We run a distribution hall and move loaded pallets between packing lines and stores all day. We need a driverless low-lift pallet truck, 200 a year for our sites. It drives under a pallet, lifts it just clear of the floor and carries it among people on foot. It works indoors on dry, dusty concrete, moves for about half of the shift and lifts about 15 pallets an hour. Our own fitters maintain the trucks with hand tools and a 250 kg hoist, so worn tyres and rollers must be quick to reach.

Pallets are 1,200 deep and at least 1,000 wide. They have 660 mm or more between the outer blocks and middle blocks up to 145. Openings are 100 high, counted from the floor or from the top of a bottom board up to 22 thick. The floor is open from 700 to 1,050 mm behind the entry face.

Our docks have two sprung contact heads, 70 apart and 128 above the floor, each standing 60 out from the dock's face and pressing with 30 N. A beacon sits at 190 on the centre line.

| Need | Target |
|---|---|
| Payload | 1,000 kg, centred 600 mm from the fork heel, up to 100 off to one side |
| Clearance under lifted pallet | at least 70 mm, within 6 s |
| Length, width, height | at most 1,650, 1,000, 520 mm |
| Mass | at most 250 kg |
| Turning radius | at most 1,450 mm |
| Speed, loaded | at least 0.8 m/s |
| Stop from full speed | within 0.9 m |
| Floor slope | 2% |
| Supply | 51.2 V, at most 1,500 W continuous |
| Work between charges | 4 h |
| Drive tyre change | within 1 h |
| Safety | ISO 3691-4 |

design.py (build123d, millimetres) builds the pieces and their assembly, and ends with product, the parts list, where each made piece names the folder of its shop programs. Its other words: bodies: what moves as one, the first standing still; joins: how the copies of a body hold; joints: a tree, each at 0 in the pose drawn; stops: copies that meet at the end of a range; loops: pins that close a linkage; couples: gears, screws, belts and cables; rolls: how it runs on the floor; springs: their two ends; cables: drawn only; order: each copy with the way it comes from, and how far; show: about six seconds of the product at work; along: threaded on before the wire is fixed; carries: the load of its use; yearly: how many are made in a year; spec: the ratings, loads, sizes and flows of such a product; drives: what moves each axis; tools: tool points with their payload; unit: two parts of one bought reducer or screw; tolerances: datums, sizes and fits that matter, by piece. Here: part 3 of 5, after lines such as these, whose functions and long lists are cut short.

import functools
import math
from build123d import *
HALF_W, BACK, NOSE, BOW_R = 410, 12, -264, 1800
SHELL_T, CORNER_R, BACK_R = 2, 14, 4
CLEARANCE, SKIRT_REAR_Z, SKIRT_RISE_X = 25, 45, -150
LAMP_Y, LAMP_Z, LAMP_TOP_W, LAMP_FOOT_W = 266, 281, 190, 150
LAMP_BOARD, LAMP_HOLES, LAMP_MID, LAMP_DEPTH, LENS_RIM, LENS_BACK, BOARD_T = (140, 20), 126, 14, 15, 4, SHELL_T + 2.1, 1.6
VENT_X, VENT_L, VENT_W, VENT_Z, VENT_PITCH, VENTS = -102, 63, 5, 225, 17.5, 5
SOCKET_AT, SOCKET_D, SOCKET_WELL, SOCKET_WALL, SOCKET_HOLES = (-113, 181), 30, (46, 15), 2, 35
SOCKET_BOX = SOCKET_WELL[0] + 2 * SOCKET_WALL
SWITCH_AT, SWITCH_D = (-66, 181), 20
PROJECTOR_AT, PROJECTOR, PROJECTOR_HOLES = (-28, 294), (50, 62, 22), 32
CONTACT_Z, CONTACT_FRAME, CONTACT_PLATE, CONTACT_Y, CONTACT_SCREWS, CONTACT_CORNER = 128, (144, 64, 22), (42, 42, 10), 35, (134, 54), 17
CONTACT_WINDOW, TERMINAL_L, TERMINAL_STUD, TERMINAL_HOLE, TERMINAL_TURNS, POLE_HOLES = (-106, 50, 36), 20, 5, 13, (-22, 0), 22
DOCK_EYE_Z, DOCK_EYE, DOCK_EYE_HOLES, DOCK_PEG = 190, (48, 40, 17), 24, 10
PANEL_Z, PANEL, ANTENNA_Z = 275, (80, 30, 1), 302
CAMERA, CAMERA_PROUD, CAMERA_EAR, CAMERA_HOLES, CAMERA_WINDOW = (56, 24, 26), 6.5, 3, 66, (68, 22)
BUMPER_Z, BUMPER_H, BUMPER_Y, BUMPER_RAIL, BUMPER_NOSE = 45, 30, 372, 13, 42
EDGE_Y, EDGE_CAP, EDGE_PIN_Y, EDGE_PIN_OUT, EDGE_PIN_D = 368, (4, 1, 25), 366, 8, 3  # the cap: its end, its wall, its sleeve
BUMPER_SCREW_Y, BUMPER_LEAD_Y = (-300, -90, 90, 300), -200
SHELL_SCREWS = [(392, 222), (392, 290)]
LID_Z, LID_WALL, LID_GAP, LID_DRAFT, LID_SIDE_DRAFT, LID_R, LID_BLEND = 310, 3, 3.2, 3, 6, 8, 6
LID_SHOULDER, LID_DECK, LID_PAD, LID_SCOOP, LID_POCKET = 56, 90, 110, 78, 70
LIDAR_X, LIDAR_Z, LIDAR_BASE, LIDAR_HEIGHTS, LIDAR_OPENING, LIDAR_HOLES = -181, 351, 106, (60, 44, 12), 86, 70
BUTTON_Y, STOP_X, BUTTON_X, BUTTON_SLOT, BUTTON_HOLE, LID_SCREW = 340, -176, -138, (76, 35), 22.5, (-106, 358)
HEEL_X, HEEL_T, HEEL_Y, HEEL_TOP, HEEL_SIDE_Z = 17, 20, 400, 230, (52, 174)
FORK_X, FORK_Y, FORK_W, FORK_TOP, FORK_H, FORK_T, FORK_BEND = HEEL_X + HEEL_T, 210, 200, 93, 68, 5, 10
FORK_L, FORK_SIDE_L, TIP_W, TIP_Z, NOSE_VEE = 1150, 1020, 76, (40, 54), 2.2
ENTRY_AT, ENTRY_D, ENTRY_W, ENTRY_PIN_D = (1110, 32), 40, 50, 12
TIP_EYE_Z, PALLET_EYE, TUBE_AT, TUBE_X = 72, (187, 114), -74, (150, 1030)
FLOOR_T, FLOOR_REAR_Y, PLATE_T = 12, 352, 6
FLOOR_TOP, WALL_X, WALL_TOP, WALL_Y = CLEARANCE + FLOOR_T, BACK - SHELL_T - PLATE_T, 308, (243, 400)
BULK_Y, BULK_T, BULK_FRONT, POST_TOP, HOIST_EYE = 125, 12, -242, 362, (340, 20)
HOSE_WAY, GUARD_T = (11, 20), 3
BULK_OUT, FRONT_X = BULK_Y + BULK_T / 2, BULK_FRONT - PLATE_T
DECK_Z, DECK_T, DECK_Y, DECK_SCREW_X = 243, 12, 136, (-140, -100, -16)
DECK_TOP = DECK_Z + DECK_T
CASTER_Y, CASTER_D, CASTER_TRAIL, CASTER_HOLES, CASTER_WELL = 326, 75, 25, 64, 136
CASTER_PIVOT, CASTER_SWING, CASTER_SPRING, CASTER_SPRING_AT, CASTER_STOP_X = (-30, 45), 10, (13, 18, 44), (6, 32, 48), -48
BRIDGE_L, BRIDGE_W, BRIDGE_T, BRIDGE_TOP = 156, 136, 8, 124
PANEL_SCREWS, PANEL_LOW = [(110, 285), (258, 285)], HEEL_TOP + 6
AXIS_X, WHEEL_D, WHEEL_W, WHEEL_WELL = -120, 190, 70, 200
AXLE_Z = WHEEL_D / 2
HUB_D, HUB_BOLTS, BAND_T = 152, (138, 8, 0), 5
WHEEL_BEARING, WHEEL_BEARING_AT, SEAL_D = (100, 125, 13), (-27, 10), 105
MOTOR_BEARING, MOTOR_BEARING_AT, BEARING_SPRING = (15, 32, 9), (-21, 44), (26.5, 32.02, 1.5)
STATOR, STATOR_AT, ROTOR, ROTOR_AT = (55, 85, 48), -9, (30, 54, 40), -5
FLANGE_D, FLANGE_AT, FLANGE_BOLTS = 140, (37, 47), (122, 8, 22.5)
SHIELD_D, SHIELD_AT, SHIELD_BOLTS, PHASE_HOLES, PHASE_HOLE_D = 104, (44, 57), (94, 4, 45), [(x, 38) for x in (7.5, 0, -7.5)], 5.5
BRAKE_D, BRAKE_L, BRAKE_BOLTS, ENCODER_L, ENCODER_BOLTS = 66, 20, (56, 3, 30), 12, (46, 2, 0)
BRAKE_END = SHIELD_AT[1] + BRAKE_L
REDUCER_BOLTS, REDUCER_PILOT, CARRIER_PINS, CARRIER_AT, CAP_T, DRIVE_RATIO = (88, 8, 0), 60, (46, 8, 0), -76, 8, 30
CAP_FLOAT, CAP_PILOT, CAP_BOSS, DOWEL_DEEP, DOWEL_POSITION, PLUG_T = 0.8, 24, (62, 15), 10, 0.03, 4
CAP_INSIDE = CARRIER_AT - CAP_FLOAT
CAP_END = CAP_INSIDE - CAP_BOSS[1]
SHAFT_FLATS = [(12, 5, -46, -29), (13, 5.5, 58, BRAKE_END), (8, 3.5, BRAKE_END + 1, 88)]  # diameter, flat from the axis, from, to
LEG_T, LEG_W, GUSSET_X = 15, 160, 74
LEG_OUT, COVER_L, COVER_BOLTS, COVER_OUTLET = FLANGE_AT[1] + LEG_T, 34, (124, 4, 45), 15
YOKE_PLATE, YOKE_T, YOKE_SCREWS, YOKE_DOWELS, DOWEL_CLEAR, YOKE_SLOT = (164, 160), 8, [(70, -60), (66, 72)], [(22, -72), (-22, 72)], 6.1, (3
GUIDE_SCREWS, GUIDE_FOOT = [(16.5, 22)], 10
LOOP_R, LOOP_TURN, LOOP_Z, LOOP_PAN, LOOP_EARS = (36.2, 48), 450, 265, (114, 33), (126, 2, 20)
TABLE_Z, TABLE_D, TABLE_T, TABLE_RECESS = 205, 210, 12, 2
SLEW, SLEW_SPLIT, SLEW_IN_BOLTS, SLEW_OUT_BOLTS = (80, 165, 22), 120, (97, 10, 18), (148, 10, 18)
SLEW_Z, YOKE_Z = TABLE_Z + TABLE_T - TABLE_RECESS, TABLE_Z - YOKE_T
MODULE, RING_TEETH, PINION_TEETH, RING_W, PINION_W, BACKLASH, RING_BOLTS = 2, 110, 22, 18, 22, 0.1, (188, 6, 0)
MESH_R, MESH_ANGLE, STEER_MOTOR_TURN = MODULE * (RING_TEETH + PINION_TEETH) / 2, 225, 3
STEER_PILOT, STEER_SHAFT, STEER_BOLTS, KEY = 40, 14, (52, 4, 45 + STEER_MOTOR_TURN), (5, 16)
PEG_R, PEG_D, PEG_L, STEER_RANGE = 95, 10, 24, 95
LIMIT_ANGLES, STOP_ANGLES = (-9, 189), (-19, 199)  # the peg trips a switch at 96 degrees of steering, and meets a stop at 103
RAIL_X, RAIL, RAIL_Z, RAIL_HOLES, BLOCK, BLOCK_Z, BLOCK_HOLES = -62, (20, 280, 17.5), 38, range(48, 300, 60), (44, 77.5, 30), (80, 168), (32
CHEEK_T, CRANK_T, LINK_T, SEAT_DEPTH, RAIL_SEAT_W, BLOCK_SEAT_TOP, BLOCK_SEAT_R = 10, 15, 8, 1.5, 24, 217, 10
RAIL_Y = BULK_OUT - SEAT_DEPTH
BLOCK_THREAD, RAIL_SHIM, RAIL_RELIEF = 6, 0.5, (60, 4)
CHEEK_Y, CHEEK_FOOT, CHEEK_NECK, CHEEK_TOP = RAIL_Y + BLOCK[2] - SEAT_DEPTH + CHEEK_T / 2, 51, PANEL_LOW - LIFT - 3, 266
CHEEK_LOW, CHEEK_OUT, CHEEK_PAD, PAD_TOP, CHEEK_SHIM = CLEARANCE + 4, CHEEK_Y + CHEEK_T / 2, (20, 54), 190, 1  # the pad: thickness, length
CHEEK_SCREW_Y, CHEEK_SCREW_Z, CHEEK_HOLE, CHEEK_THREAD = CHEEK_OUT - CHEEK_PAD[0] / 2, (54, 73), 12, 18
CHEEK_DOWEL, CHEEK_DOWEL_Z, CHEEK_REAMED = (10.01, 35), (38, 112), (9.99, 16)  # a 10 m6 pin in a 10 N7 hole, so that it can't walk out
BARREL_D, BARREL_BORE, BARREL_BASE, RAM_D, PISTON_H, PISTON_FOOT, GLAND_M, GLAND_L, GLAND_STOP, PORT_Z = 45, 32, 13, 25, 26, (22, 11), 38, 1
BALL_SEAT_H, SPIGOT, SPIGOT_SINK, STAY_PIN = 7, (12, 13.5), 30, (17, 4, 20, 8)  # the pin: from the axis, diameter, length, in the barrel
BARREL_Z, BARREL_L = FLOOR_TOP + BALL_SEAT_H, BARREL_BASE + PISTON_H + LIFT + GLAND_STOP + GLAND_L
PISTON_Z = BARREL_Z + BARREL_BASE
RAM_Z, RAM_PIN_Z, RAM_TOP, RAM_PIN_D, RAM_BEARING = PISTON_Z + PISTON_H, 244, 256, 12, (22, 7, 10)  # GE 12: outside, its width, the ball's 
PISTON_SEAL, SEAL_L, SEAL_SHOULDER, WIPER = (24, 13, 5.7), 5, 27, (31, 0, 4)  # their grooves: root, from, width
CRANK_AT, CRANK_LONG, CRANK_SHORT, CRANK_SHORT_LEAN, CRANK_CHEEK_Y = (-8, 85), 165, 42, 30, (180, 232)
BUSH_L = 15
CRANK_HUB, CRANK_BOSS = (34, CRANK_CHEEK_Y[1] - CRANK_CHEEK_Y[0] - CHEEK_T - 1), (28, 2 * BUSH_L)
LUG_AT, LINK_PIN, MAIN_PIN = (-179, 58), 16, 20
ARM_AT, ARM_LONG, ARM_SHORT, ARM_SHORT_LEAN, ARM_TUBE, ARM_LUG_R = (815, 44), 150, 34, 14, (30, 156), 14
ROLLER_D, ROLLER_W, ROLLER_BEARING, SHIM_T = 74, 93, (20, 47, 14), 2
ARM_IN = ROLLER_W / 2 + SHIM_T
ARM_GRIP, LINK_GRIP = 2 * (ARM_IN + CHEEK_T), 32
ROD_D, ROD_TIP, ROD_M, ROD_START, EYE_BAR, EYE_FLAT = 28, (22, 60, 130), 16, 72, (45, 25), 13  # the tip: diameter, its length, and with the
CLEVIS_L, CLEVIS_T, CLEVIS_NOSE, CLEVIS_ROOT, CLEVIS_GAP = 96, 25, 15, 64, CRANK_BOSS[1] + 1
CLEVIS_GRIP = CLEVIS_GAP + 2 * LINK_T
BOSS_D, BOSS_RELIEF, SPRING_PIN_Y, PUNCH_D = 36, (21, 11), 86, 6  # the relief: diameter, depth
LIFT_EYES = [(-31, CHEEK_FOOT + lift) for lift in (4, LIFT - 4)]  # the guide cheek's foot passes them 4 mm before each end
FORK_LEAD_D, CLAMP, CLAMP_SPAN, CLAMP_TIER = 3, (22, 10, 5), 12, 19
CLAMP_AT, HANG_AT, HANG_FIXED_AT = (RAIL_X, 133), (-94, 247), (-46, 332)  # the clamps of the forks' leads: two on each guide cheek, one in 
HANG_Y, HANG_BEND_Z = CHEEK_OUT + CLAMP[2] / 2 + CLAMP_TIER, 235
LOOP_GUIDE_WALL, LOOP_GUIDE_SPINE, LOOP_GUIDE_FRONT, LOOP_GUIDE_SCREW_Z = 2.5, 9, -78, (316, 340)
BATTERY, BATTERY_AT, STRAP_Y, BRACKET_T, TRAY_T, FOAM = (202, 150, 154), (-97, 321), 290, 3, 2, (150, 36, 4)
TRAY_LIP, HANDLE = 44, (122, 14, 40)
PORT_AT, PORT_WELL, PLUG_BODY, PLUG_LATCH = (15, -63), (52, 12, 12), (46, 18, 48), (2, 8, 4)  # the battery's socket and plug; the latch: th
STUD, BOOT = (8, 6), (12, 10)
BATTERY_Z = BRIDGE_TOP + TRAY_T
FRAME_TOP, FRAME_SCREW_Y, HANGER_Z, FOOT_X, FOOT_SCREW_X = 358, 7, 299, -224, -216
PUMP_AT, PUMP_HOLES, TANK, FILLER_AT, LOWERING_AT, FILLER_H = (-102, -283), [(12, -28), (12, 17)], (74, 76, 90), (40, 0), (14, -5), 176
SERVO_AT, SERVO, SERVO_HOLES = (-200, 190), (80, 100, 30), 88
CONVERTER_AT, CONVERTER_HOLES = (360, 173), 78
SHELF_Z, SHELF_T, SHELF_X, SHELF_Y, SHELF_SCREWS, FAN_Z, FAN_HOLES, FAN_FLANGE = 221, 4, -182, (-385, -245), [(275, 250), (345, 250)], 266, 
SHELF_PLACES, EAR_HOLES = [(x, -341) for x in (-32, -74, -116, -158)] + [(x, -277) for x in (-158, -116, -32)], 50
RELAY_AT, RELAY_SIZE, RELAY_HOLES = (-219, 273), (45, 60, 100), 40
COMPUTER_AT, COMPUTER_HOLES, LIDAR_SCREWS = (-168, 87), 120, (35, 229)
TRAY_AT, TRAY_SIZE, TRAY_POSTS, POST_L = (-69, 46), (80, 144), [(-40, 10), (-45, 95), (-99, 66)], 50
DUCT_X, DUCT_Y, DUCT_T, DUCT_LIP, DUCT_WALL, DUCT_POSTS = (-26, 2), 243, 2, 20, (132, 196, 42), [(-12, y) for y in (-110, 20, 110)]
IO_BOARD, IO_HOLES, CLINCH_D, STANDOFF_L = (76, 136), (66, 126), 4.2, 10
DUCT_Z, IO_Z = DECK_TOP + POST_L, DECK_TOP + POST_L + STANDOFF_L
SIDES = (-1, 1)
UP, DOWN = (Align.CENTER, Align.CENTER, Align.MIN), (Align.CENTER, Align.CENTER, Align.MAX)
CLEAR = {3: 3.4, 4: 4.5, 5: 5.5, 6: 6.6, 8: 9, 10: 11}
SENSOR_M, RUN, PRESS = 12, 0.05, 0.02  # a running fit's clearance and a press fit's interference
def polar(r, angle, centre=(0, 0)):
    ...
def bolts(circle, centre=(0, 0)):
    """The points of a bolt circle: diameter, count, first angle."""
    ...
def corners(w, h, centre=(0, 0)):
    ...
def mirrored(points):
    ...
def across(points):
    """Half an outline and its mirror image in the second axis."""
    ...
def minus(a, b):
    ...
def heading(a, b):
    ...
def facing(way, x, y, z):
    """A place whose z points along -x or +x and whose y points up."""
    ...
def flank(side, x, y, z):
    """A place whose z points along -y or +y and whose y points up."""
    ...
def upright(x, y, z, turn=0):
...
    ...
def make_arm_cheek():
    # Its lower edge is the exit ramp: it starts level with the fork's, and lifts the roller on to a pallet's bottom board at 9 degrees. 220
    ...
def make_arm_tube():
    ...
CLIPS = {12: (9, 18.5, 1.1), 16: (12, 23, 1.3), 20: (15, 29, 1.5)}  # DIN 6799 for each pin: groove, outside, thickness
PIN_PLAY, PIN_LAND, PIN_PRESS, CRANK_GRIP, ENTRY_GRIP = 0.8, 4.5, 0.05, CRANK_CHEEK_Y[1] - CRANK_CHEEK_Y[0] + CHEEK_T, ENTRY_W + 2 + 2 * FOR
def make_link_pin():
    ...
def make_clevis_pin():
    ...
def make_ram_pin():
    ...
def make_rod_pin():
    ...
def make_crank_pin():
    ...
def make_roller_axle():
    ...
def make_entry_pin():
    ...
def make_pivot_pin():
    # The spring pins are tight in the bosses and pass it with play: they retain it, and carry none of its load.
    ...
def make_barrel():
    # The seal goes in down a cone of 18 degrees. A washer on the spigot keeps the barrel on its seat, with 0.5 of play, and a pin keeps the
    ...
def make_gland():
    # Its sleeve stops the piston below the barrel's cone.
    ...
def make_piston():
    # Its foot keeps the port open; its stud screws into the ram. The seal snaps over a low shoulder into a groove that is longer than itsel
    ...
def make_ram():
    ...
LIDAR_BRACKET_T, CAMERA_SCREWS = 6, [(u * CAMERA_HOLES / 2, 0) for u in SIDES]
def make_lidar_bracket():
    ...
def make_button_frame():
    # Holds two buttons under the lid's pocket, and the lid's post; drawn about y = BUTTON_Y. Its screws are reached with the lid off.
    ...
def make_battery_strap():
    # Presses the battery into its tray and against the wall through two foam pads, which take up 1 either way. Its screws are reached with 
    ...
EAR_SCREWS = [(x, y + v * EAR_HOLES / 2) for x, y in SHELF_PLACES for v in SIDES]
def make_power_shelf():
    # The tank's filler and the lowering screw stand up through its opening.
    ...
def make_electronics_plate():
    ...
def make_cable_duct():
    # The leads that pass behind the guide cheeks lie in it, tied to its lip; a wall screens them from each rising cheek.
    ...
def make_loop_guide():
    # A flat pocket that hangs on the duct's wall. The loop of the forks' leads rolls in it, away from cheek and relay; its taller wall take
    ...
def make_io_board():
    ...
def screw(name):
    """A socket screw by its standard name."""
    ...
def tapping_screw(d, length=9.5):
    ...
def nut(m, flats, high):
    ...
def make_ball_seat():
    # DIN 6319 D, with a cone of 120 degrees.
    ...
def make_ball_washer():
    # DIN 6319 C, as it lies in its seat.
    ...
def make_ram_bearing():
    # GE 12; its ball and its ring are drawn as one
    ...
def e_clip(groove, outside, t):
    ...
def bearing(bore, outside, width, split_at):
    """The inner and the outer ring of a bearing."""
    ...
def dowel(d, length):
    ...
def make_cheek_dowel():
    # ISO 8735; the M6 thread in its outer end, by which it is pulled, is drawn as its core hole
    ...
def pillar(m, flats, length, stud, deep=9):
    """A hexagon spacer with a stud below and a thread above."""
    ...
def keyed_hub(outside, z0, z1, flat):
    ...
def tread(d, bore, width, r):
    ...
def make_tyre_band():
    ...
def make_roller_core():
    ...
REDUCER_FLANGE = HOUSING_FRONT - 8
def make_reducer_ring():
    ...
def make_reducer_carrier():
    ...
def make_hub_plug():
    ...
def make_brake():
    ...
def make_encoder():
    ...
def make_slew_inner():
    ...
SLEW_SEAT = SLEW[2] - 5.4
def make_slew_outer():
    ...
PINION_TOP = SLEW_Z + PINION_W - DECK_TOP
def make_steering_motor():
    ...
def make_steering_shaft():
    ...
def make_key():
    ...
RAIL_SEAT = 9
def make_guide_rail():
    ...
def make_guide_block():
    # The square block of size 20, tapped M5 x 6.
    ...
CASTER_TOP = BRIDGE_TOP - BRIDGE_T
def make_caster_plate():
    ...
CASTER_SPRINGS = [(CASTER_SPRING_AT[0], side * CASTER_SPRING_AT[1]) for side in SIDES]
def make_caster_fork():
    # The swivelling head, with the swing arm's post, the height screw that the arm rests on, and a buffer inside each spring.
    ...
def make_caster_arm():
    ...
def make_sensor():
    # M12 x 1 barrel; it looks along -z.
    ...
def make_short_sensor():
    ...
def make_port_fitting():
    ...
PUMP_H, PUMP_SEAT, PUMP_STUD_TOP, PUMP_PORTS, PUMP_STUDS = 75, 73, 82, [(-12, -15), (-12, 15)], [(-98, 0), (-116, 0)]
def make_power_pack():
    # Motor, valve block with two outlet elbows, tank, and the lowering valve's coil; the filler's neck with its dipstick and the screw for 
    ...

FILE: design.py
def make_battery():
    # Its contacts lie behind the floor of a socket, where neither a finger nor the strap reaches them; they are left out
    (long, wide, high), top, (well, width, deep) = HANDLE, BATTERY[2], PORT_WELL
    with BuildPart() as battery:
        block(*BATTERY[:2], 0, BATTERY[2], r=15)
        fillet(battery.edges().filter_by(Plane.XY), 4)
        block(well, width, top - deep, top, PORT_AT, 1, Mode.SUBTRACT)
        block(4, PLUG_LATCH[1] + 2, top - deep, top - PLUG_LATCH[2], minus(PORT_AT, (well / 2, 0)), mode=Mode.SUBTRACT)
        extrude(Plane.XZ * folded([(long / 2, top), (long / 2, top + high), (-long / 2, top + high), (-long / 2, top)], 10, 8), wide / 2, both=True)
    return battery.part


def make_battery_plug():
    # The truck's isolator: it is pulled by hand, with a thumb on its latch, before any work under the lid.
    (well, width, deep), (long, wide, high), (t, w, catch) = PORT_WELL, PLUG_BODY, PLUG_LATCH
    middle, arm = (well - long) / 2, 0.2 - well / 2
    with BuildPart() as plug:
        block(long, wide, 0, high, (middle, 0), 2)
        chamfer(plug.edges().group_by(Axis.Z)[-1], 1)
        block(long - 0.4, width - 0.4, 0.5 - deep, 0, (middle, 0), 1)
        extrude(rounded([(0, 34), (arm, 34), (arm, -catch), (arm - 0.8, -catch), (arm + 0.4, -catch - 5), (arm + t, -catch - 5), (arm + t, 30), (0, 30)], plane=Plane.XZ), w / 2, both=True)
    return plug.part


def make_terminal_boot():
    # Grips a stud with its nut, and hugs the cable that leaves it.
    (stud, long), (d, high) = STUD, BOOT
    with BuildPart() as boot:
        revolve(section([(stud - 0.5, 0), (d, 0), (d, long + 1), (stud + 1, high), (6.4, high), (6.4, long), (stud - 0.5, long)]), Axis.Z)
    return boot.part


SERVO_PLUGS = [(9 * k - 31.5, 38, 17) for k in range(8)]


def make_servo_drive():
    w, h, t = SERVO
    with BuildPart() as drive:
        block(w, h, 0, 4, r=3)
        block(w, 70, 4, t, r=2)
        block(w - 6, 6, 11, 23, (0, 35))
        for k in range(-3, 4):
            block(4, 60, t - 4, t, (10 * k, 0), mode=Mode.SUBTRACT)
        holes(CLEAR[4], [(0, v * SERVO_HOLES / 2) for v in SIDES])
    return drive.part


def cased(w, h, t, span, sockets=(), r=3):
    """A case with two screw ears along y and sockets on its top."""
    with BuildPart() as case:
        block(w, h, 0, t, r=r)
        block(min(w, 16), span + 9, 0, 3, r=4)
        if sockets:
            disc(STUD[0], t, t + STUD[1], sockets)
        holes(CLEAR[4], [(0, v * span / 2) for v in SIDES])
    return case.part


CONTACTOR_H, CONTACTOR_STUDS, HOLDER_H, HOLDER_STUDS = 44, [(0, -11), (0, 11), (12, 0)], 22, [(-7, -14), (7, -14), (-7, 0), (7, 0), (-7, 14), (7, 14)]
RESISTOR_H, RESISTOR_STUDS = 15, [(0, -10), (0, 10)]
CONVERTER_H, CONVERTER_PLUGS, COMPUTER_H, COMPUTER_PLUGS = 26, [(-20, -18), (0, -18), (20, -18)], 60, [(0, -30), (0, 0), (0, 30)]


RELAY_SCREWS = [(0, v * RELAY_HOLES / 2) for v in SIDES]


def make_safety_relay():
    with BuildPart() as relay:
        block(*RELAY_SIZE[:2], 0, RELAY_SIZE[2], r=2)
        holes(4, RELAY_SCREWS, 0, 9)
    return relay.part


def make_fan():
    with BuildPart() as fan:
        block(60, 60, 0, 15, r=4)
        holes(56, [(0, 0)])
        disc(26, 0, 15)
        with PolarLocations(20, 7):
            with Locations(Location((0, 0, 7.5), (40, 0, 0))):
                Box(17, 14, 1)
        holes(CLEAR[4], corners(FAN_HOLES, FAN_HOLES))
    return fan.part


LIDAR_PLUGS = (20, -20)  # data and supply; protective-field outputs


def make_lidar():
    high = LIDAR_HEIGHTS[0]
    with BuildPart() as lidar:
        block(LIDAR_BASE, LIDAR_BASE, 0, high - 6, r=14)
        chamfer(lidar.edges().group_by(Axis.Z)[-1], 4)
        disc(76, high - 6, high)
        with Locations(*(facing(1, LIDAR_BASE / 2, y, 14) for y in LIDAR_PLUGS)):
            Cylinder(7, 6, align=UP)
        holes(5, corners(LIDAR_HOLES, LIDAR_HOLES), 0, 9)
    return lidar.part


CAMERA_PLUG, CAMERA_BACK = (-14, 0), CAMERA_PROUD - CAMERA[2] - 5


def make_camera():
    # Looks along z through the front panel, 50 degrees to each side and 35 up and down
    w, h, deep = CAMERA
    with BuildPart() as camera:
        block(w, h, CAMERA_PROUD - deep, CAMERA_PROUD, r=3)
        block(CAMERA_HOLES + 10, 10, 0, CAMERA_EAR, r=4)
        disc(10, CAMERA_BACK, 0, [CAMERA_PLUG])
        holes(10, [(u * w / 6, 0) for u in SIDES], CAMERA_PROUD - 0.5)  # lens and lamp
        holes(CLEAR[3], CAMERA_SCREWS)
    return camera.part


def make_lidar_window():
    with BuildPart() as window:
        Cone(37, 35, LIDAR_HEIGHTS[1], align=UP)
    return window.part


def make_lidar_cap():
    with BuildPart() as cap:
        block(84, 84, 0, LIDAR_HEIGHTS[2], r=32)
        fillet(cap.edges().group_by(Axis.Z)[-1], 8)
        fillet(cap.edges().group_by(Axis.Z)[0], 3)
    return cap.part


BUTTON_TAIL = 34


def operator(head):
    """A 22 mm panel device: the section of its head above the panel."""
    with BuildPart() as part:
        revolve(section([(0, -BUTTON_TAIL), (20, -BUTTON_TAIL), (20, -14), (22, -14), (22, 0), (28, 0), *head]), Axis.Z)
    return part.part


def make_key_switch():
    with BuildPart() as switch:
        add(operator([(28, 26, 2), (0, 26)]))
        extrude(rounded(across([(4, 26), (4, 31), (11, 34, 4), (11, 49, 8)]), plane=Plane.XZ), 2, both=True)
    return switch.part


def make_projector():
    w, h, t = PROJECTOR
    with BuildPart() as projector:
        block(w, h, 0, t, (0, 11), 3)
        chamfer(projector.edges().group_by(Axis.Z)[-1], 2)
        block(w + 4, 2, 0, t + 3, (0, 12 + h / 2), 0.5)  # its hood
        with Locations(Location((0, 11 - h / 2, t / 2), (90, 0, 0))):
            Cylinder(7, 3, align=UP)
        holes(4, [(u * PROJECTOR_HOLES / 2, 0) for u in SIDES], 0, 9)
    return projector.part


SOCKET_TAIL, SOCKET_CAP = 26, (-5, 1)


def make_charge_socket():
    # It stands in a square well, so that its cap is flush with the flank
    wide, deep = SOCKET_WELL
    with BuildPart() as socket:
        block(SOCKET_BOX, SOCKET_BOX, -deep - SOCKET_WALL, 0, r=4)
        block(SOCKET_BOX + 3, SOCKET_BOX + 3, 0, 0.8, r=5)
        extrude(rounded(across([(SOCKET_BOX / 2 + 0.8, -SHELL_T), (SOCKET_BOX / 2 - 0.5, -9)]), plane=Plane.XZ), 6, both=True)
        block(wide, wide, -deep, 1, r=2, mode=Mode.SUBTRACT)
        disc(SOCKET_D, -SOCKET_TAIL, SOCKET_CAP[0])
        disc(5.5, -deep, 2 - deep, corners(SOCKET_HOLES, SOCKET_HOLES))  # the heads of the insert's screws
    return socket.part


def make_socket_cap():
    with BuildPart() as cap:
        disc(SOCKET_D + 1, *SOCKET_CAP)
        fillet(cap.edges().group_by(Axis.Z)[-1], 2)
        block(10, 7, SOCKET_CAP[0], SOCKET_CAP[0] + 3, (16, 5), 2)
    return cap.part


SWITCH_TAIL = 22


def make_main_switch():
    with BuildPart() as switch:
        disc(SWITCH_D, -SWITCH_TAIL, 0)
        disc(SWITCH_D + 3, 0, 2)
        extrude(rounded([(-8, 2), (8, 2), (8, 5), (0, 3), (-8, 2.5)], plane=Plane.YZ), 5, both=True)
        extrude(rounded(across([(SWITCH_D / 2 + 0.6, -SHELL_T), (SWITCH_D / 2 - 0.5, -8)]), plane=Plane.XZ), 2, both=True)
    return switch.part


def make_dock_eye():
    with BuildPart() as eye:
        block(*DOCK_EYE[:2], 0, DOCK_EYE[2], r=3)
        holes(CLEAR[3], [(u * DOCK_EYE_HOLES / 2, 0) for u in SIDES])
    return eye.part


def make_grommet():
    # Through shell and bumper rail.
    with BuildPart() as grommet:
        revolve(section([(3.4, -SHELL_T - 1.5), (10, -SHELL_T - 1.5, 0.5), (10, -SHELL_T), (CLEAR[6], -SHELL_T), (CLEAR[6], RAIL_BACK), (10, RAIL_BACK), (10, RAIL_BACK + 1.5, 0.5), (3.4, RAIL_BACK + 1.5)]), Axis.Z)
    return grommet.part


def make_lead_clamp(tiers=1):
    w, h, t = CLAMP
    with BuildPart() as clamp:
        block(w, h, 0, t + (tiers - 1) * CLAMP_TIER, r=1)
        holes(CLEAR[4], [(0, 0)])
        with Locations(*(Location((u * CLAMP_SPAN / 2, 0, t / 2 + k * CLAMP_TIER), (90, 0, 0)) for u in SIDES for k in range(tiers))):
            Cylinder(FORK_LEAD_D / 2, h, mode=Mode.SUBTRACT)
    return clamp.part


def make_battery_pad():
    with BuildPart() as pad:
        block(*FOAM[:2], 0, FOAM[2])
    return pad.part


def make_antenna():
    with BuildPart() as antenna:
        disc(11, 0, 34)
        fillet(antenna.edges().group_by(Axis.Z)[-1], 4)
        disc(6, -8, 0)
    return antenna.part


# ---------------------------------------------------------------- assembly; of each pair, the first is on the -y side
SCREWS = {  # fitted with medium thread locker; it cracks polycarbonate and ABS, so the contact, pole and lid screws have a nylon patch and go in dry
    "Caster screw": "ISO4762 M6x12", "Rail screw": "ISO4762 M5x16", "Barrel screw": "ISO7380 M6x10", "Deck screw": "ISO4762 M6x25", "Kingpin screw": "ISO4762 M5x25", "Stop screw": "ISO4762 M6x12",
    "Slewing ring screw": "ISO4762 M5x25", "Ring gear screw": "ISO4762 M6x20", "Steering motor screw": "ISO4762 M5x20", "Pinion screw": "ISO4762 M5x12", "Flange screw": "ISO4762 M6x25",
    "Shield screw": "ISO4762 M4x20", "Brake screw": "ISO4762 M4x30", "Encoder screw": "ISO4762 M3x8", "Cover screw": "ISO4762 M4x12", "Reducer screw": "ISO4762 M5x16",
    "Hub screw": "ISO4762 M6x25", "Yoke screw": "ISO4762 M6x16", "Guide screw": "ISO7380 M4x16", "Pan screw": "ISO7380 M4x10", "Block screw": "ISO4762 M5x14", "Pump screw": "ISO4762 M6x80", "Servo drive screw": "ISO4762 M4x12",
    "Converter screw": "ISO7380 M4x8", "Shelf screw": "ISO7380 M5x10", "Ear screw": "ISO7380 M4x8", "Fan screw": "ISO7380 M4x20", "Strap screw": "ISO7380 M5x8",
    "Frame screw": "ISO7380 M5x8", "Foot screw": "ISO4762 M5x12", "Clamp screw": "ISO7380 M4x12", "Computer screw": "ISO7380 M4x10", "Plate screw": "ISO7380 M4x10", "Board screw": "ISO7380 M3x8", "Lidar screw": "ISO4762 M5x12",
    "Bracket screw": "ISO7380 M6x12", "Relay screw": "ISO7380 M4x10", "Duct screw": "ISO7380 M4x8", "Panel screw": "ISO7380 M5x8", "Shell screw": "ISO7380 M5x8", "Bumper screw": "ISO7380 M5x10",
    "Projector screw": "ISO7380 M4x8", "Contact screw": "ISO4762 M3x20", "Terminal screw": "ISO7380 M5x8", "Lid screw": "ISO7380 M5x10",
    "Pole screw": "ISO4762 M3x16", "Camera screw": "ISO7380 M3x8", "Loop clamp screw": "ISO7380 M4x30",
    "Cheek screw": "ISO4762 M10x35"}  # class 10.9 at 65 N m
WORLD, DRIVE, STEER = Location(), flank(1, AXIS_X, 0, AXLE_Z), Pos(AXIS_X, 0, 0)
STEER_MOTOR = Location((*PINION_AT, DECK_TOP), (0, 0, STEER_MOTOR_TURN))
PINION_TURN = MESH_ANGLE - 180 + (0.5 - MESH_ANGLE * RING_TEETH / 360) % 1 * -360 / PINION_TEETH + 360 / PINION_TEETH  # a tooth in a gap of the ring
PINION = Location((*PINION_AT, DECK_TOP), (0, 0, PINION_TURN))
INSIDE_REAR, BACK_PANEL, FRONT = facing(1, WALL_X, 0, 0), facing(1, BACK - SHELL_T, 0, 0), facing(-1, FRONT_X, 0, 0)
CONTACT_BLOCK, PUMP, BATTERY_PLACE = FRONT * Pos(0, CONTACT_Z), Pos(*PUMP_AT, BRIDGE_TOP), Pos(*BATTERY_AT, BATTERY_Z)
CONVERTER, RELAY = facing(-1, WALL_X, -CONVERTER_AT[0], CONVERTER_AT[1]), facing(-1, BACK - SHELL_T, *RELAY_AT)
COMPUTER, IO = Location((*COMPUTER_AT, DECK_TOP), (0, 0, 90)), Pos(*TRAY_AT, IO_Z)
FUSE, *CONTACTORS, RETURN_BAR, RESISTOR = (Pos(x, y, SHELF_Z + SHELF_T) for x, y in SHELF_PLACES)  # the contactors: main 1, main 2, pump, charge
LUGS = [CONTACT_BLOCK * Pos(x, y, CONTACT_FLOOR - TERMINAL_L) * FLIP * Rot(0, 0, turn) for (x, y), turn in zip(CONTACTS, TERMINAL_TURNS)]
SERVOS = [flank(s, SERVO_AT[0], s * BULK_OUT, SERVO_AT[1]) for s in SIDES]  # steering, traction
LAMPS = [on_bow(s * LAMP_Y, LAMP_Z) for s in SIDES]
LAMP_BOARDS = [lamp * Pos(0, LAMP_MID, -LAMP_DEPTH - BOARD_T) for lamp in LAMPS]
PROJECTORS = [flank(s, PROJECTOR_AT[0], s * HALF_W, PROJECTOR_AT[1]) for s in SIDES]
SOCKET, SWITCH = (flank(-1, x, -HALF_W, z) for x, z in (SOCKET_AT, SWITCH_AT))
FAN = flank(-1, VENT_X, SHELF_Y[0], FAN_Z)
STOPS, START, KEY_SWITCH = [Pos(STOP_X, s * BUTTON_Y, FRAME_TOP) for s in SIDES], Pos(BUTTON_X, -BUTTON_Y, FRAME_TOP), Pos(BUTTON_X, BUTTON_Y, FRAME_TOP)
LIDAR, ANTENNA, DOCK = Pos(LIDAR_X, 0, LIDAR_Z), on_bow(0, ANTENNA_Z), FRONT * Pos(0, DOCK_EYE_Z)
CAMERA_PLACE, BATTERY_PORT = FRONT * Pos(0, PANEL_Z, LIDAR_BRACKET_T), BATTERY_PLACE * Pos(*PORT_AT, BATTERY[2])
LIVE_STUDS = [(place, CONTACTOR_STUDS[:2], CONTACTOR_H) for place in CONTACTORS] + [(FUSE, HOLDER_STUDS, HOLDER_H), (RETURN_BAR, HOLDER_STUDS, HOLDER_H),
                                                                                     (RESISTOR, RESISTOR_STUDS, RESISTOR_H), (PUMP, PUMP_STUDS, PUMP_STUD_TOP - STUD[1])]
LIFT_SWITCH_Y = CHEEK_OUT - CHEEK_PAD[0] - 1.5
LIFT_SWITCHES = [flank(1, x, -LIFT_SWITCH_Y, z) for x, z in LIFT_EYES]
CLAMPS, HANG_CLAMPS = ([flank(s, x, s * CHEEK_OUT, z) for s in SIDES] for x, z in (CLAMP_AT, HANG_AT))
FIXED_CLAMPS = [flank(1, HANG_FIXED_AT[0], s * HANG_Y - CLAMP[2] / 2, HANG_FIXED_AT[1]) for s in SIDES]
STEER_SWITCHES = [STEER * Pos(*polar(PEG_R, a), DECK_Z) for a in LIMIT_ANGLES]
PALLET_EYES = [facing(-1, FORK_X - 1, s * PALLET_EYE[0], PALLET_EYE[1]) for s in SIDES]
TIP_EYES = [facing(-1, FORK_X + FORK_L - 0.5, s * FORK_Y, TIP_EYE_Z) for s in SIDES]
PORTS = [facing(-1, x - BARREL_D / 2, y, BARREL_Z + PORT_Z) for x, y in CYLINDERS]
GLANDS = [Pos(x, y, BARREL_Z + BARREL_L) for x, y in CYLINDERS]
RODS = [upright(CRANK_LUG[0], s * FORK_Y, CRANK_LUG[1], heading(CRANK_LUG, ARM_LUG)) for s in SIDES]
ALONG = Rot(0, 90, 0)
LINK_TURN, LID_POST_L = heading(LUG_AT, CRANK_END), LID_Z + LID_POCKET - LID_WALL - FRAME_TOP
# Each row of pins: where, the y of their middle, their grip; a negative grip turns their heads inward.
LINK_PINS, CLEVIS_PIN, RAM_PIN = [(CRANK_END, FORK_Y, LINK_GRIP), (LUG_AT, FORK_Y, -LINK_GRIP)], (CRANK_LUG, FORK_Y, CLEVIS_GRIP), ((AXIS_X, RAM_PIN_Z), CHEEK_Y, RAM_D)
ROD_PIN, AXLE, CRANK_PIN, ENTRY_PIN = (ARM_LUG, FORK_Y, ARM_GRIP), (ROLLER_AT, FORK_Y, ARM_GRIP), (CRANK_AT, sum(CRANK_CHEEK_Y) / 2, CRANK_GRIP), (ENTRY_AT, FORK_Y, ENTRY_GRIP)


def on(place, points, z=0, turn=WORLD):
    return [place * Pos(u, v, z) * turn for u, v in points]


def pair(at, y=FORK_Y, offsets=(0,), turn=0):
    """Places on both sides of the truck for a piece that is drawn in x and z."""
    return [upright(at[0], s * (y + dy), at[1], turn) for s in SIDES for dy in offsets]


def heads(at, y, grip):
    return [flank(s if grip > 0 else -s, at[0], s * (y + grip / 2), at[1]) for s in SIDES]


def clips(at, y, grip, d, turn=0):
    """Where the clips sit on a pair of pins; they are pushed on from the front, or turned by 90 from below."""
    return [upright(at[0], s * (y - grip / 2 - math.copysign(PIN_PLAY + CLIPS[d][2] / 2 + 0.025, grip)), at[1], turn) * Pos(0, 0, -CLIPS[d][2] / 2) for s in SIDES]


def bushes(places, length, width=None):
    """Places for a bush at each end of a bore of that width, or for one in the middle."""
    return [p * Pos(0, 0, z) for p in places for z in ((-width / 2, width / 2 - length) if width else (-length / 2,))]


def copies(shape, places):
    return [place * shape for place in places]


def screws(name, places):
    return copies(screw(SCREWS[name]), places)


if __name__ == "__main__":
    wheel_inner, wheel_outer = bearing(*WHEEL_BEARING, 110)
    motor_inner, motor_outer = bearing(*MOTOR_BEARING, 20.4)
    roller_inner, roller_outer = bearing(*ROLLER_BEARING, 28.6)
    sensor_nut = nut(SENSOR_M, 18, 6)
    both_sides = [Pos(0, s * FORK_Y, 0) for s in SIDES]
    casters = [Pos(AXIS_X, s * CASTER_Y, 0) for s in SIDES]
    blocks = [flank(s, RAIL_X, s * RAIL_Y, z) for s in SIDES for z in BLOCK_Z]
    rails = [flank(s, RAIL_X, s * RAIL_Y, RAIL_Z) for s in SIDES]
    bosses = [flank(u, ARM_AT[0], s * FORK_Y + u * BOSS_IN, ARM_AT[1]) for s in SIDES for u in SIDES]
    roller_seats = bushes(pair(ROLLER_AT), ROLLER_BEARING[2], ROLLER_W)
    link_seats = bushes(pair(CRANK_END) + pair(LUG_AT), BUSH_L) + bushes(pair(CRANK_LUG), BUSH_L, CRANK_BOSS[1]) + bushes(pair(ARM_LUG), BUSH_L, 2 * ARM_IN - 1)
    shelf_seats = on(INSIDE_REAR, [(-y, z) for y, z in SHELF_SCREWS], -SHELF_T, FLIP)
    assembly = Compound(children=[
        Pos(0, 0, CLEARANCE) * make_floor(),  # Floor plate-1
        upright(0, -BULK_Y, 0) * make_bulkhead(),  # Bulkhead-1
        upright(0, BULK_Y, 0) * make_right_bulkhead(),  # Right bulkhead-1
        facing(1, BULK_FRONT + HOSE_WAY[0], 0, FLOOR_TOP) * make_hose_guard(),  # Hose guard-1

        facing(1, FRONT_X, 0, 0) * make_front_plate(),  # Front plate-1
        INSIDE_REAR * make_rear_plate(),  # Rear plate-1
        *copies(make_bay_plate(), [facing(s, WALL_X + PLATE_T / 2, 0, 0) for s in SIDES]),  # Bay plate
        *copies(make_caster_bridge(), [Location((AXIS_X, s * CASTER_Y, FLOOR_TOP), (0, 0, 90 + 90 * s)) for s in SIDES]),  # Caster bridge
        *copies(make_link_lug(), pair(LUG_AT)),  # Link lug
        *copies(make_bumper_lug(), [on_bow(y, BUMPER_Z, -SHELL_T - PLATE_T - 0.05) for y in BUMPER_SCREW_Y]),  # Bumper lug
        Pos(BATTERY_AT[0], BATTERY_AT[1], BRIDGE_TOP) * make_battery_tray(),  # Battery tray-1
        *copies(make_caster_plate(), casters),  # Caster plate
        *copies(make_caster_fork(), casters),  # Caster fork
        *copies(make_caster_arm(), casters),  # Caster arm
        *copies(ring(*CASTER_SPRING), [p for c in casters for p in on(c, CASTER_SPRINGS, CASTER_SPRING_AT[2])]),  # Caster spring
        *copies(tread(CASTER_D, 12.1, 35, 4), pair((AXIS_X + CASTER_TRAIL, CASTER_D / 2), CASTER_Y)),  # Caster wheel
        *screws("Caster screw", [p for c in casters for p in on(c, corners(CASTER_HOLES, CASTER_HOLES), CASTER_TOP - 5, FLIP)]),  # Caster screw
        rails[1] * Pos(0, 0, -RAIL_SHIM) * make_rail_shim(),  # Rail shim-1
        *copies(make_guide_rail(), rails),  # Guide rail
        *screws("Rail screw", [p for r in rails for p in on(r, [(0, z - RAIL_Z) for z in RAIL_HOLES], RAIL_SEAT)]),  # Rail screw
        *copies(make_guide_block(), blocks),  # Guide block
        *screws("Block screw", [p for b in blocks for p in on(b, corners(*BLOCK_HOLES), BLOCK[2] + CHEEK_T - SEAT_DEPTH)]),  # Block screw
        *copies(make_ball_seat(), on(WORLD, CYLINDERS, FLOOR_TOP)),  # Ball seat
        *copies(make_ball_washer(), on(WORLD, CYLINDERS, FLOOR_TOP)),  # Ball washer
        *copies(make_barrel(), on(WORLD, CYLINDERS, BARREL_Z)),  # Cylinder barrel
        *copies(ring(2.4, *STAY_PIN[1:3]), on(WORLD, STAY_HOLES, BARREL_Z + STAY_PIN[3] - STAY_PIN[2])),  # Stay pin
        *copies(make_ram(), on(WORLD, CYLINDERS, RAM_Z)),  # Ram
        *copies(make_gland(), GLANDS),  # Cylinder gland
        *copies(ring(RAM_D - 0.8, WIPER[0], WIPER[2]), [g * Pos(0, 0, WIPER[1]) for g in GLANDS]),  # Wiper
        *copies(make_piston(), on(WORLD, CYLINDERS, PISTON_Z)),  # Piston
        *copies(ring(PISTON_SEAL[0], BARREL_BORE + 1.2, SEAL_L), on(WORLD, CYLINDERS, PISTON_Z + sum(PISTON_SEAL[1:]) - SEAL_L)),  # Piston seal
        *copies(make_port_fitting(), PORTS),  # Port fitting
        *copies(ring(6.4, 18, 1.6), on(WORLD, CYLINDERS, BARREL_Z - SPIGOT[1], FLIP)),  # Barrel washer
        *screws("Barrel screw", on(WORLD, CYLINDERS, BARREL_Z - SPIGOT[1] - 1.6, FLIP)),  # Barrel screw
        *copies(make_sensor(), LIFT_SWITCHES),  # Lift switch
        *copies(sensor_nut, [p * Pos(0, 0, LIFT_SWITCH_Y - BULK_OUT + BULK_T) for p in LIFT_SWITCHES]),  # Lift switch nut

        Pos(0, 0, DECK_Z) * make_deck(),  # Deck-1
        *screws("Deck screw", on(WORLD, DECK_SCREWS, DECK_TOP)),  # Deck screw
        STEER * Pos(0, 0, DECK_Z - KINGPIN_T) * make_kingpin_ring(),  # Kingpin ring-1
        *screws("Kingpin screw", on(STEER, bolts(SLEW_IN_BOLTS), DECK_TOP)),  # Kingpin screw
        STEER * Pos(0, 0, SLEW_Z) * make_slew_inner(),  # Slewing ring inner-1
        STEER * Pos(0, 0, SLEW_Z) * make_slew_outer(),  # Slewing ring outer-1
        *screws("Slewing ring screw", on(STEER, bolts(SLEW_OUT_BOLTS), SLEW_Z + SLEW_SEAT)),  # Slewing ring screw
        STEER * Pos(0, 0, TABLE_Z + TABLE_T) * make_ring_gear(),  # Ring gear-1
        *screws("Ring gear screw", on(STEER, bolts(RING_BOLTS), TABLE_Z + TABLE_T + RING_SEAT)),  # Ring gear screw
        STEER * Pos(*PEG_AT, TABLE_Z + TABLE_T) * dowel(PEG_D, PEG_L),  # Steering peg-1
        *screws("Stop screw", on(STEER, [polar(PEG_R, a) for a in STOP_ANGLES], DECK_Z, FLIP)),  # Stop screw
        *copies(make_short_sensor(), STEER_SWITCHES),  # Steering switch
        *copies(sensor_nut, [p * Pos(0, 0, DECK_T) for p in STEER_SWITCHES]),  # Steering switch nut
        STEER_MOTOR * make_steering_motor(),  # Steering motor-1
        PINION * make_steering_shaft(),  # Steering motor shaft-1
        *screws("Steering motor screw", on(WORLD, bolts(STEER_BOLTS, PINION_AT), DECK_Z, FLIP)),  # Steering motor screw
        PINION * Pos(STEER_SHAFT / 2 - 0.5, 0, PINION_TOP - 2 - KEY[1]) * make_key(),  # Pinion key-1
        PINION * Pos(0, 0, PINION_TOP - PINION_W) * make_pinion(),  # Pinion-1
        PINION * Pos(0, 0, PINION_TOP - PINION_W) * FLIP * ring(5.3, 20, 1.5),  # Pinion washer-1
        *screws("Pinion screw", on(PINION, [(0, 0)], PINION_TOP - PINION_W - 1.5, FLIP)),  # Pinion screw
        STEER * Pos(0, 0, TABLE_Z) * make_turntable(),  # Turntable-1
        *copies(dowel(6, 2 * YOKE_T), on(STEER, YOKE_DOWELS, YOKE_Z)),  # Yoke dowel
        STEER * Pos(0, 0, YOKE_Z) * make_yoke_plate(),  # Yoke plate-1
        *screws("Yoke screw", on(STEER, mirrored(YOKE_SCREWS), YOKE_Z, FLIP)),  # Yoke screw
        STEER * Pos(0, 0, TABLE_Z) * make_lead_guide(),  # Lead guide-1
        *screws("Guide screw", on(STEER, mirrored(GUIDE_SCREWS), TABLE_Z + GUIDE_FOOT)),  # Guide screw
        STEER * Pos(0, 0, DECK_TOP) * make_loop_pan(),  # Loop pan-1
        *screws("Pan screw", on(STEER, bolts(LOOP_EARS), DECK_TOP + 3)),  # Pan screw
        DRIVE * Pos(0, 0, FLANGE_AT[1]) * make_leg(),  # Yoke leg-1
        *copies(make_gusset(), [facing(1, AXIS_X + u * GUSSET_X, FLANGE_AT[1], YOKE_Z) for u in SIDES]),  # Yoke gusset

        DRIVE * make_motor_housing(),  # Motor housing-1
        *screws("Flange screw", on(DRIVE, bolts(FLANGE_BOLTS), LEG_OUT)),  # Flange screw
        DRIVE * Pos(0, 0, STATOR_AT) * ring(STATOR[0], STATOR[1] - RUN, STATOR[2]),  # Traction stator-1
        DRIVE * Pos(0, 0, ROTOR_AT) * ring(*ROTOR),  # Traction rotor-1
        DRIVE * make_rotor_shaft(),  # Rotor shaft-1
        *copies(motor_inner, [DRIVE * Pos(0, 0, z) for z in MOTOR_BEARING_AT]),  # Motor bearing inner
        *copies(motor_outer, [DRIVE * Pos(0, 0, z) for z in MOTOR_BEARING_AT]),  # Motor bearing outer
        DRIVE * Pos(0, 0, MOTOR_BEARING_AT[1] + MOTOR_BEARING[2]) * ring(*BEARING_SPRING),  # Bearing spring-1
        DRIVE * make_end_shield(),  # End shield-1
        *screws("Shield screw", on(DRIVE, bolts(SHIELD_BOLTS), SHIELD_AT[1])),  # Shield screw
        DRIVE * make_brake(),  # Brake-1
        DRIVE * keyed_hub(25.9, SHAFT_FLATS[1][2], BRAKE_END, SHAFT_FLATS[1]),  # Brake hub-1
        *screws("Brake screw", on(DRIVE, bolts(BRAKE_BOLTS), BRAKE_END)),  # Brake screw
        DRIVE * make_encoder(),  # Wheel encoder-1
        DRIVE * keyed_hub(16.1, SHAFT_FLATS[2][2], BRAKE_END + ENCODER_L - 0.1, SHAFT_FLATS[2]),  # Wheel encoder hub-1
        *screws("Encoder screw", on(DRIVE, bolts(ENCODER_BOLTS), BRAKE_END + 3)),  # Encoder screw
        DRIVE * Pos(0, 0, LEG_OUT) * make_brake_cover(),  # Brake cover-1
        *screws("Cover screw", on(DRIVE, bolts(COVER_BOLTS), LEG_OUT + 5)),  # Cover screw
        DRIVE * make_reducer_ring(),  # Reducer ring-1
        DRIVE * keyed_hub(25.9, -48.8, SHAFT_FLATS[0][3], SHAFT_FLATS[0]),  # Reducer sun-1
        DRIVE * make_reducer_carrier(),  # Reducer carrier-1
        *screws("Reducer screw", on(DRIVE, bolts(REDUCER_BOLTS), REDUCER_FLANGE, FLIP)),  # Reducer screw
        DRIVE * make_wheel_hub(),  # Wheel hub-1
        *copies(wheel_inner, [DRIVE * Pos(0, 0, z) for z in WHEEL_BEARING_AT]),  # Wheel bearing inner
        *copies(wheel_outer, [DRIVE * Pos(0, 0, z) for z in WHEEL_BEARING_AT]),  # Wheel bearing outer
        DRIVE * Pos(0, 0, WHEEL_BEARING_AT[1] - SPACER_L / 2) * make_bearing_spacer(),  # Bearing spacer-1
        DRIVE * Pos(0, 0, WHEEL_W / 2 - 10) * ring(SEAL_D, WHEEL_BEARING[1], 10),  # Hub seal-1
        DRIVE * make_tyre_band(),  # Tyre band-1
        DRIVE * tread(WHEEL_D, HUB_D + 8.04, WHEEL_W, 6),  # Tyre-1
        DRIVE * make_hub_cap(),  # Hub cap-1
        *screws("Hub screw", on(DRIVE, bolts(HUB_BOLTS), -WHEEL_W / 2 - CAP_T, FLIP)),  # Hub screw
        *copies(dowel(6, 2 * DOWEL_DEEP), on(DRIVE, bolts(CARRIER_PINS), CAP_INSIDE - DOWEL_DEEP)),  # Carrier dowel
        DRIVE * Pos(0, 0, CAP_END) * make_hub_plug(),  # Hub plug-1

        facing(1, HEEL_X, 0, 0) * make_heel_plate(),  # Heel plate-1
        *copies(make_fork(), [p * Pos(FORK_X, 0, 0) for p in both_sides]),  # Fork
        *copies(make_nose_band(), [p * Pos(FORK_X, 0, 0) for p in both_sides]),  # Nose band
        *copies(make_nose_rib(), [p * facing(-1, FORK_X + FORK_SIDE_L, 0, 0) for p in both_sides]),  # Nose rib
        upright(0, -CHEEK_Y, 0) * make_guide_cheek(),  # Guide cheek-1
        upright(0, CHEEK_Y, 0) * make_right_guide_cheek(),  # Right guide cheek-1
        *copies(make_ram_bearing(), pair(*RAM_PIN[:2])),  # Ram bearing
        *copies(make_cheek_shim(), [facing(1, PAD_END, s * CHEEK_SCREW_Y, 0) for s in SIDES]),  # Cheek shim
        *screws("Cheek screw", on(facing(1, FORK_X, 0, 0), CHEEK_SCREWS)),  # Cheek screw
        *copies(make_cheek_dowel(), on(facing(1, FORK_X, 0, 0), CHEEK_DOWELS, -CHEEK_DOWEL[1])),  # Cheek dowel
        *copies(make_lead_clamp(), CLAMPS + FIXED_CLAMPS),  # Lead clamp
        *screws("Clamp screw", [c * Pos(0, 0, CLAMP[2]) for c in CLAMPS + FIXED_CLAMPS]),  # Clamp screw
        *copies(make_lead_clamp(2), HANG_CLAMPS),  # Loop clamp
        *screws("Loop clamp screw", [c * Pos(0, 0, CLAMP[2] + CLAMP_TIER) for c in HANG_CLAMPS]),  # Loop clamp screw
        *copies(make_crank_cheek(), pair(CRANK_AT, 0, CRANK_CHEEK_Y)),  # Crank cheek
        *copies(make_pivot_boss(), bosses),  # Pivot boss
        *copies(make_wire_tube(), [facing(1, TUBE_X[0], s * (FORK_Y + TUBE_AT), FORK_UNDER - WIRE_TUBE[1] / 2) for s in SIDES]),  # Wire tube
        *copies(make_entry_lug(), pair(ENTRY_AT, offsets=[u * (ENTRY_GRIP - FORK_T) / 2 for u in SIDES])),  # Entry lug
        *copies(make_entry_roller(), pair(ENTRY_AT)),  # Entry roller
        *copies(make_entry_pin(), heads(*ENTRY_PIN)),  # Entry pin
        *copies(e_clip(*CLIPS[ENTRY_PIN_D]), clips(*ENTRY_PIN, ENTRY_PIN_D)),  # Entry clip
        *copies(make_short_sensor(), TIP_EYES),  # Tip sensor
        *copies(sensor_nut, [p * Pos(0, 0, FORK_T - 0.5) for p in TIP_EYES]),  # Tip sensor nut
        *copies(make_short_sensor(), PALLET_EYES),  # Pallet sensor
        *copies(sensor_nut, [p * Pos(0, 0, HEEL_T - 1) for p in PALLET_EYES]),  # Pallet sensor nut
        *copies(make_crank(), pair(CRANK_AT)),  # Bell crank
        *copies(make_crank_hub(), pair(CRANK_AT, CRANK_PIN[1])),  # Crank hub
        *copies(make_crank_boss(), pair(CRANK_LUG)),  # Crank boss
        *copies(make_crank_pin(), heads(*CRANK_PIN)),  # Crank pin
        *copies(make_tie_link(), pair(LUG_AT, offsets=[u * (LINK_GRIP - LINK_T) / 2 for u in SIDES], turn=LINK_TURN)),  # Tie link
        *copies(make_link_pin(), [p for row in LINK_PINS for p in heads(*row)]),  # Link pin
        *copies(make_ram_pin(), heads(*RAM_PIN)),  # Ram pin
        *copies(e_clip(*CLIPS[RAM_PIN_D]), clips(*RAM_PIN, RAM_PIN_D)),  # Ram clip
        *copies(make_clevis(), RODS),  # Clevis
        *copies(make_clevis_pin(), heads(*CLEVIS_PIN)),  # Clevis pin
        *copies(nut(ROD_M, 24, 8), [r * Pos(CLEVIS_L, 0, 0) * ALONG for r in RODS]),  # Clevis nut
        *copies(make_push_rod(), [r * Pos(ROD_START, 0, 0) * ALONG for r in RODS]),  # Push rod
        *copies(make_rod_eye(), [r * Pos(ROD_L, 0, 0) for r in RODS]),  # Rod eye
        *copies(make_rod_pin(), heads(*ROD_PIN)),  # Rod pin
        *copies(make_arm_cheek(), pair(ARM_AT, offsets=[u * (ARM_IN + CHEEK_T / 2) for u in SIDES])),  # Arm cheek
        *copies(make_arm_tube(), pair(ARM_AT)),  # Arm tube
        *copies(make_pivot_pin(), pair(ARM_AT)),  # Pivot pin
        *copies(ring(3, 5, BOSS_D), [Pos(ARM_AT[0], s * FORK_Y + u * SPRING_PIN_Y, ARM_AT[1] - BOSS_D / 2) for s in SIDES for u in SIDES]),  # Spring pin
        *copies(make_roller_axle(), heads(*AXLE)),  # Roller axle
        *copies(make_roller_core(), pair(ROLLER_AT)),  # Roller core
        *copies(tread(ROLLER_D, 58, ROLLER_W, 4), pair(ROLLER_AT)),  # Load roller
        *copies(roller_inner, roller_seats),  # Roller bearing inner
        *copies(roller_outer, roller_seats),  # Roller bearing outer
        *copies(ring(MAIN_PIN, 28, SHIM_T), bushes(pair(ROLLER_AT), SHIM_T, 2 * ARM_IN)),  # Roller shim
        *copies(ring(LINK_PIN, LINK_PIN + 2 + PRESS, BUSH_L), link_seats),  # Link bush
        *copies(ring(MAIN_PIN, MAIN_PIN + 3 + PRESS, 20), bushes(pair(CRANK_AT, CRANK_PIN[1]), 20, CRANK_HUB[1]) + bushes(pair(ARM_AT), 20, ARM_TUBE[1])),  # Pivot bush
        *copies(e_clip(*CLIPS[LINK_PIN]), [p for row in (*LINK_PINS, CLEVIS_PIN, ROD_PIN) for p in clips(*row, LINK_PIN)]),  # Link clip
        *copies(e_clip(*CLIPS[MAIN_PIN]), clips(*CRANK_PIN, MAIN_PIN, 90) + clips(*AXLE, MAIN_PIN, 90)),  # Pivot clip

        PUMP * make_power_pack(),  # Power pack-1
        *screws("Pump screw", on(PUMP, PUMP_HOLES, PUMP_SEAT)),  # Pump screw
        *copies(make_servo_drive(), SERVOS),  # Servo drive
        *screws("Servo drive screw", [p for d in SERVOS for p in on(d, [(0, v * SERVO_HOLES / 2) for v in SIDES], 4)]),  # Servo drive screw
        CONVERTER * cased(64, 64, CONVERTER_H, CONVERTER_HOLES, CONVERTER_PLUGS),  # Converter-1
        *screws("Converter screw", on(CONVERTER, [(0, v * CONVERTER_HOLES / 2) for v in SIDES], 3)),  # Converter screw
        WORLD * make_power_shelf(),  # Power shelf-1
        *copies(ring(5.3, 10, 1), shelf_seats),  # Shelf washer
        *screws("Shelf screw", [p * Pos(0, 0, 1) for p in shelf_seats]),  # Shelf screw

        *copies(cased(36, 38, CONTACTOR_H, EAR_HOLES, CONTACTOR_STUDS, 14), CONTACTORS),  # Contactor
        FUSE * cased(26, 38, HOLDER_H, EAR_HOLES, HOLDER_STUDS),  # Fuse block-1
        RETURN_BAR * cased(26, 38, HOLDER_H, EAR_HOLES, HOLDER_STUDS),  # Return bar-1
        RESISTOR * cased(16, 32, RESISTOR_H, EAR_HOLES, RESISTOR_STUDS, 2),  # Precharge resistor-1
        *screws("Ear screw", on(WORLD, EAR_SCREWS, SHELF_Z + SHELF_T + 3)),  # Ear screw
        *copies(make_terminal_boot(), [p for row in LIVE_STUDS for p in on(*row)]),  # Terminal boot
        FAN * make_fan(),  # Fan-1
        *screws("Fan screw", on(FAN, corners(FAN_HOLES, FAN_HOLES), 15)),  # Fan screw
        BATTERY_PLACE * make_battery(),  # Battery-1
        BATTERY_PORT * make_battery_plug(),  # Battery plug-1
        Pos(0, STRAP_Y, 0) * make_battery_strap(),  # Battery strap-1
        *copies(make_battery_pad(), [Pos(BATTERY_AT[0], STRAP_Y, BATTERY_Z + BATTERY[2]), Pos(BAY_FRONT, STRAP_Y, BATTERY_Z + BATTERY[2] / 2) * ALONG,
                                     BATTERY_PLACE * flank(1, 0, BATTERY[1] / 2, TRAY_LIP / 2)]),  # Battery pad
        *screws("Strap screw", [facing(-1, WALL_X - BRACKET_T, STRAP_Y, HANGER_Z)]),  # Strap screw
        *copies(make_button_frame(), [Pos(0, s * BUTTON_Y, 0) for s in SIDES]),  # Button frame
        *screws("Frame screw", on(INSIDE_REAR, mirrored(FRAME_SCREWS), -BRACKET_T, FLIP)),  # Frame screw
        *screws("Foot screw", on(WORLD, FOOT_SCREWS, FLOOR_TOP + BRACKET_T)),  # Foot screw
        *copies(operator([(28, 12, 1), (20, 12), (20, 19), (30, 19), (30, 28, 2), (22, 31), (0, 32)]), STOPS),  # Stop button
        START * operator([(28, 29, 1), (21, 29), (21, 27), (0, 27)]),  # Start button-1
        KEY_SWITCH * make_key_switch(),  # Key switch-1
        *copies(nut(22, 26, 5), [p * Pos(0, 0, -BRACKET_T - 5) * Rot(0, 0, 30) for p in (*STOPS, START, KEY_SWITCH)]),  # Button nut
        *copies(pillar(5, 8, LID_POST_L, 9), on(WORLD, LID_SCREWS, FRAME_TOP)),  # Lid post
        *copies(nut(5, 8, 4.7), on(WORLD, LID_SCREWS, FRAME_TOP - BRACKET_T - 4.7)),  # Post nut
        COMPUTER * cased(58, 104, COMPUTER_H, COMPUTER_HOLES, COMPUTER_PLUGS),  # Computer-1
        *screws("Computer screw", on(WORLD, COMPUTER_SCREWS, DECK_TOP + 3)),  # Computer screw
        *copies(pillar(4, 7, POST_L, 8), on(WORLD, TRAY_POSTS + DUCT_POSTS, DECK_TOP)),  # Plate post
        Pos(*TRAY_AT, DECK_TOP + POST_L) * make_electronics_plate(),  # Electronics plate-1
        *screws("Plate screw", on(WORLD, TRAY_POSTS, DECK_TOP + POST_L + BRACKET_T)),  # Plate screw
        *copies(ring(3, CLINCH_D, STANDOFF_L), on(IO, corners(*IO_HOLES), -STANDOFF_L)),  # Board standoff
        IO * make_io_board(),  # IO board-1
        *screws("Board screw", on(IO, corners(*IO_HOLES), BOARD_T)),  # Board screw
        WORLD * make_lidar_bracket(),  # Lidar bracket-1
        *screws("Bracket screw", on(FRONT, mirrored([LIDAR_SCREWS]), LIDAR_BRACKET_T)),  # Bracket screw
        LIDAR * make_lidar(),  # Lidar-1
        LIDAR * Pos(0, 0, LIDAR_HEIGHTS[0]) * make_lidar_window(),  # Lidar window-1
        LIDAR * Pos(0, 0, sum(LIDAR_HEIGHTS[:2])) * make_lidar_cap(),  # Lidar cap-1
        *screws("Lidar screw", on(LIDAR, corners(LIDAR_HOLES, LIDAR_HOLES), -LIDAR_BRACKET_T, FLIP)),  # Lidar screw
        CAMERA_PLACE * make_camera(),  # Obstacle camera-1
        *screws("Camera screw", on(CAMERA_PLACE, CAMERA_SCREWS, CAMERA_EAR)),  # Camera screw

        BACK_PANEL * make_back_panel(),  # Back panel-1
        *screws("Panel screw", on(BACK_PANEL, mirrored(PANEL_SCREWS), SHELL_T)),  # Panel screw
        RELAY * make_safety_relay(),  # Safety relay-1
        *screws("Relay screw", on(RELAY, RELAY_SCREWS, -SHELL_T, FLIP)),  # Relay screw
        Pos(0, 0, DUCT_Z) * make_cable_duct(),  # Cable duct-1
        *screws("Duct screw", on(WORLD, DUCT_POSTS, DUCT_Z + DUCT_T)),  # Duct screw
        *copies(make_loop_guide(), pair((0, 0), HANG_Y)),  # Loop guide
        *copies(tapping_screw(2.9), [facing(1, DUCT_X[0] + DUCT_T, s * HANG_Y, z) for s in SIDES for z in LOOP_GUIDE_SCREW_Z]),  # Loop guide screw
        *copies(nut(4, 7, 3.2), [c * Pos(0, 0, -LOOP_GUIDE_WALL - 3.2) for c in FIXED_CLAMPS]),  # Clamp nut
        WORLD * make_shell(),  # Shell-1
        *screws("Shell screw", on(BACK_PANEL, mirrored(SHELL_SCREWS), SHELL_T)),  # Shell screw
        *copies(make_lens(), LAMPS),  # Lamp lens
        *copies(make_lamp_board(), LAMP_BOARDS),  # Lamp board
        *copies(tapping_screw(2.9), [p for b in LAMP_BOARDS for p in on(b, [(x, 0) for x, _ in LAMP_SCREWS], 0, FLIP)]),  # Lamp screw
        on_bow(0, PANEL_Z) * make_front_panel(),  # Front panel-1
        ANTENNA * make_antenna(),  # Antenna-1
        ANTENNA * Pos(0, 0, -SHELL_T - 3.2) * nut(6, 10, 3.2),  # Antenna nut-1
        *copies(make_projector(), PROJECTORS),  # Line projector
        *screws("Projector screw", [p for q in PROJECTORS for p in on(q, [(u * PROJECTOR_HOLES / 2, 0) for u in SIDES], -SHELL_T, FLIP)]),  # Projector screw
        SOCKET * make_charge_socket(),  # Charge socket-1
        SOCKET * make_socket_cap(),  # Socket cap-1
        SWITCH * make_main_switch(),  # Main switch-1
        on_bow(0, BUMPER_Z) * make_bumper_rail(),  # Bumper rail-1
        *screws("Bumper screw", [on_bow(y, BUMPER_Z, RAIL_BACK) for y in BUMPER_SCREW_Y]),  # Bumper screw
        on_bow(BUMPER_LEAD_Y, BUMPER_Z) * make_grommet(),  # Grommet-1
        on_bow(0, BUMPER_Z) * make_safety_edge(),  # Safety edge-1
        *copies(make_edge_cap(), [on_bow(s * EDGE_Y, BUMPER_Z) * Rot(0, 0, 90 + 90 * s) for s in SIDES]),  # Edge cap
        *copies(ring(1.8, EDGE_PIN_D, BUMPER_H), [on_bow(0, BUMPER_Z) * p * Pos(0, 0, -BUMPER_H / 2) for p in EDGE_PINS]),  # Edge pin
        CONTACT_BLOCK * make_contact_frame(),  # Contact frame-1
        *copies(make_contact_plate(), on(CONTACT_BLOCK, CONTACTS, CONTACT_FLOOR)),  # Contact plate
        *screws("Pole screw", on(CONTACT_BLOCK, POLE_SCREWS, 0, FLIP)),  # Pole screw
        *copies(pillar(5, 10, TERMINAL_L, TERMINAL_STUD, 8), on(CONTACT_BLOCK, CONTACTS, CONTACT_FLOOR, FLIP)),  # Contact terminal
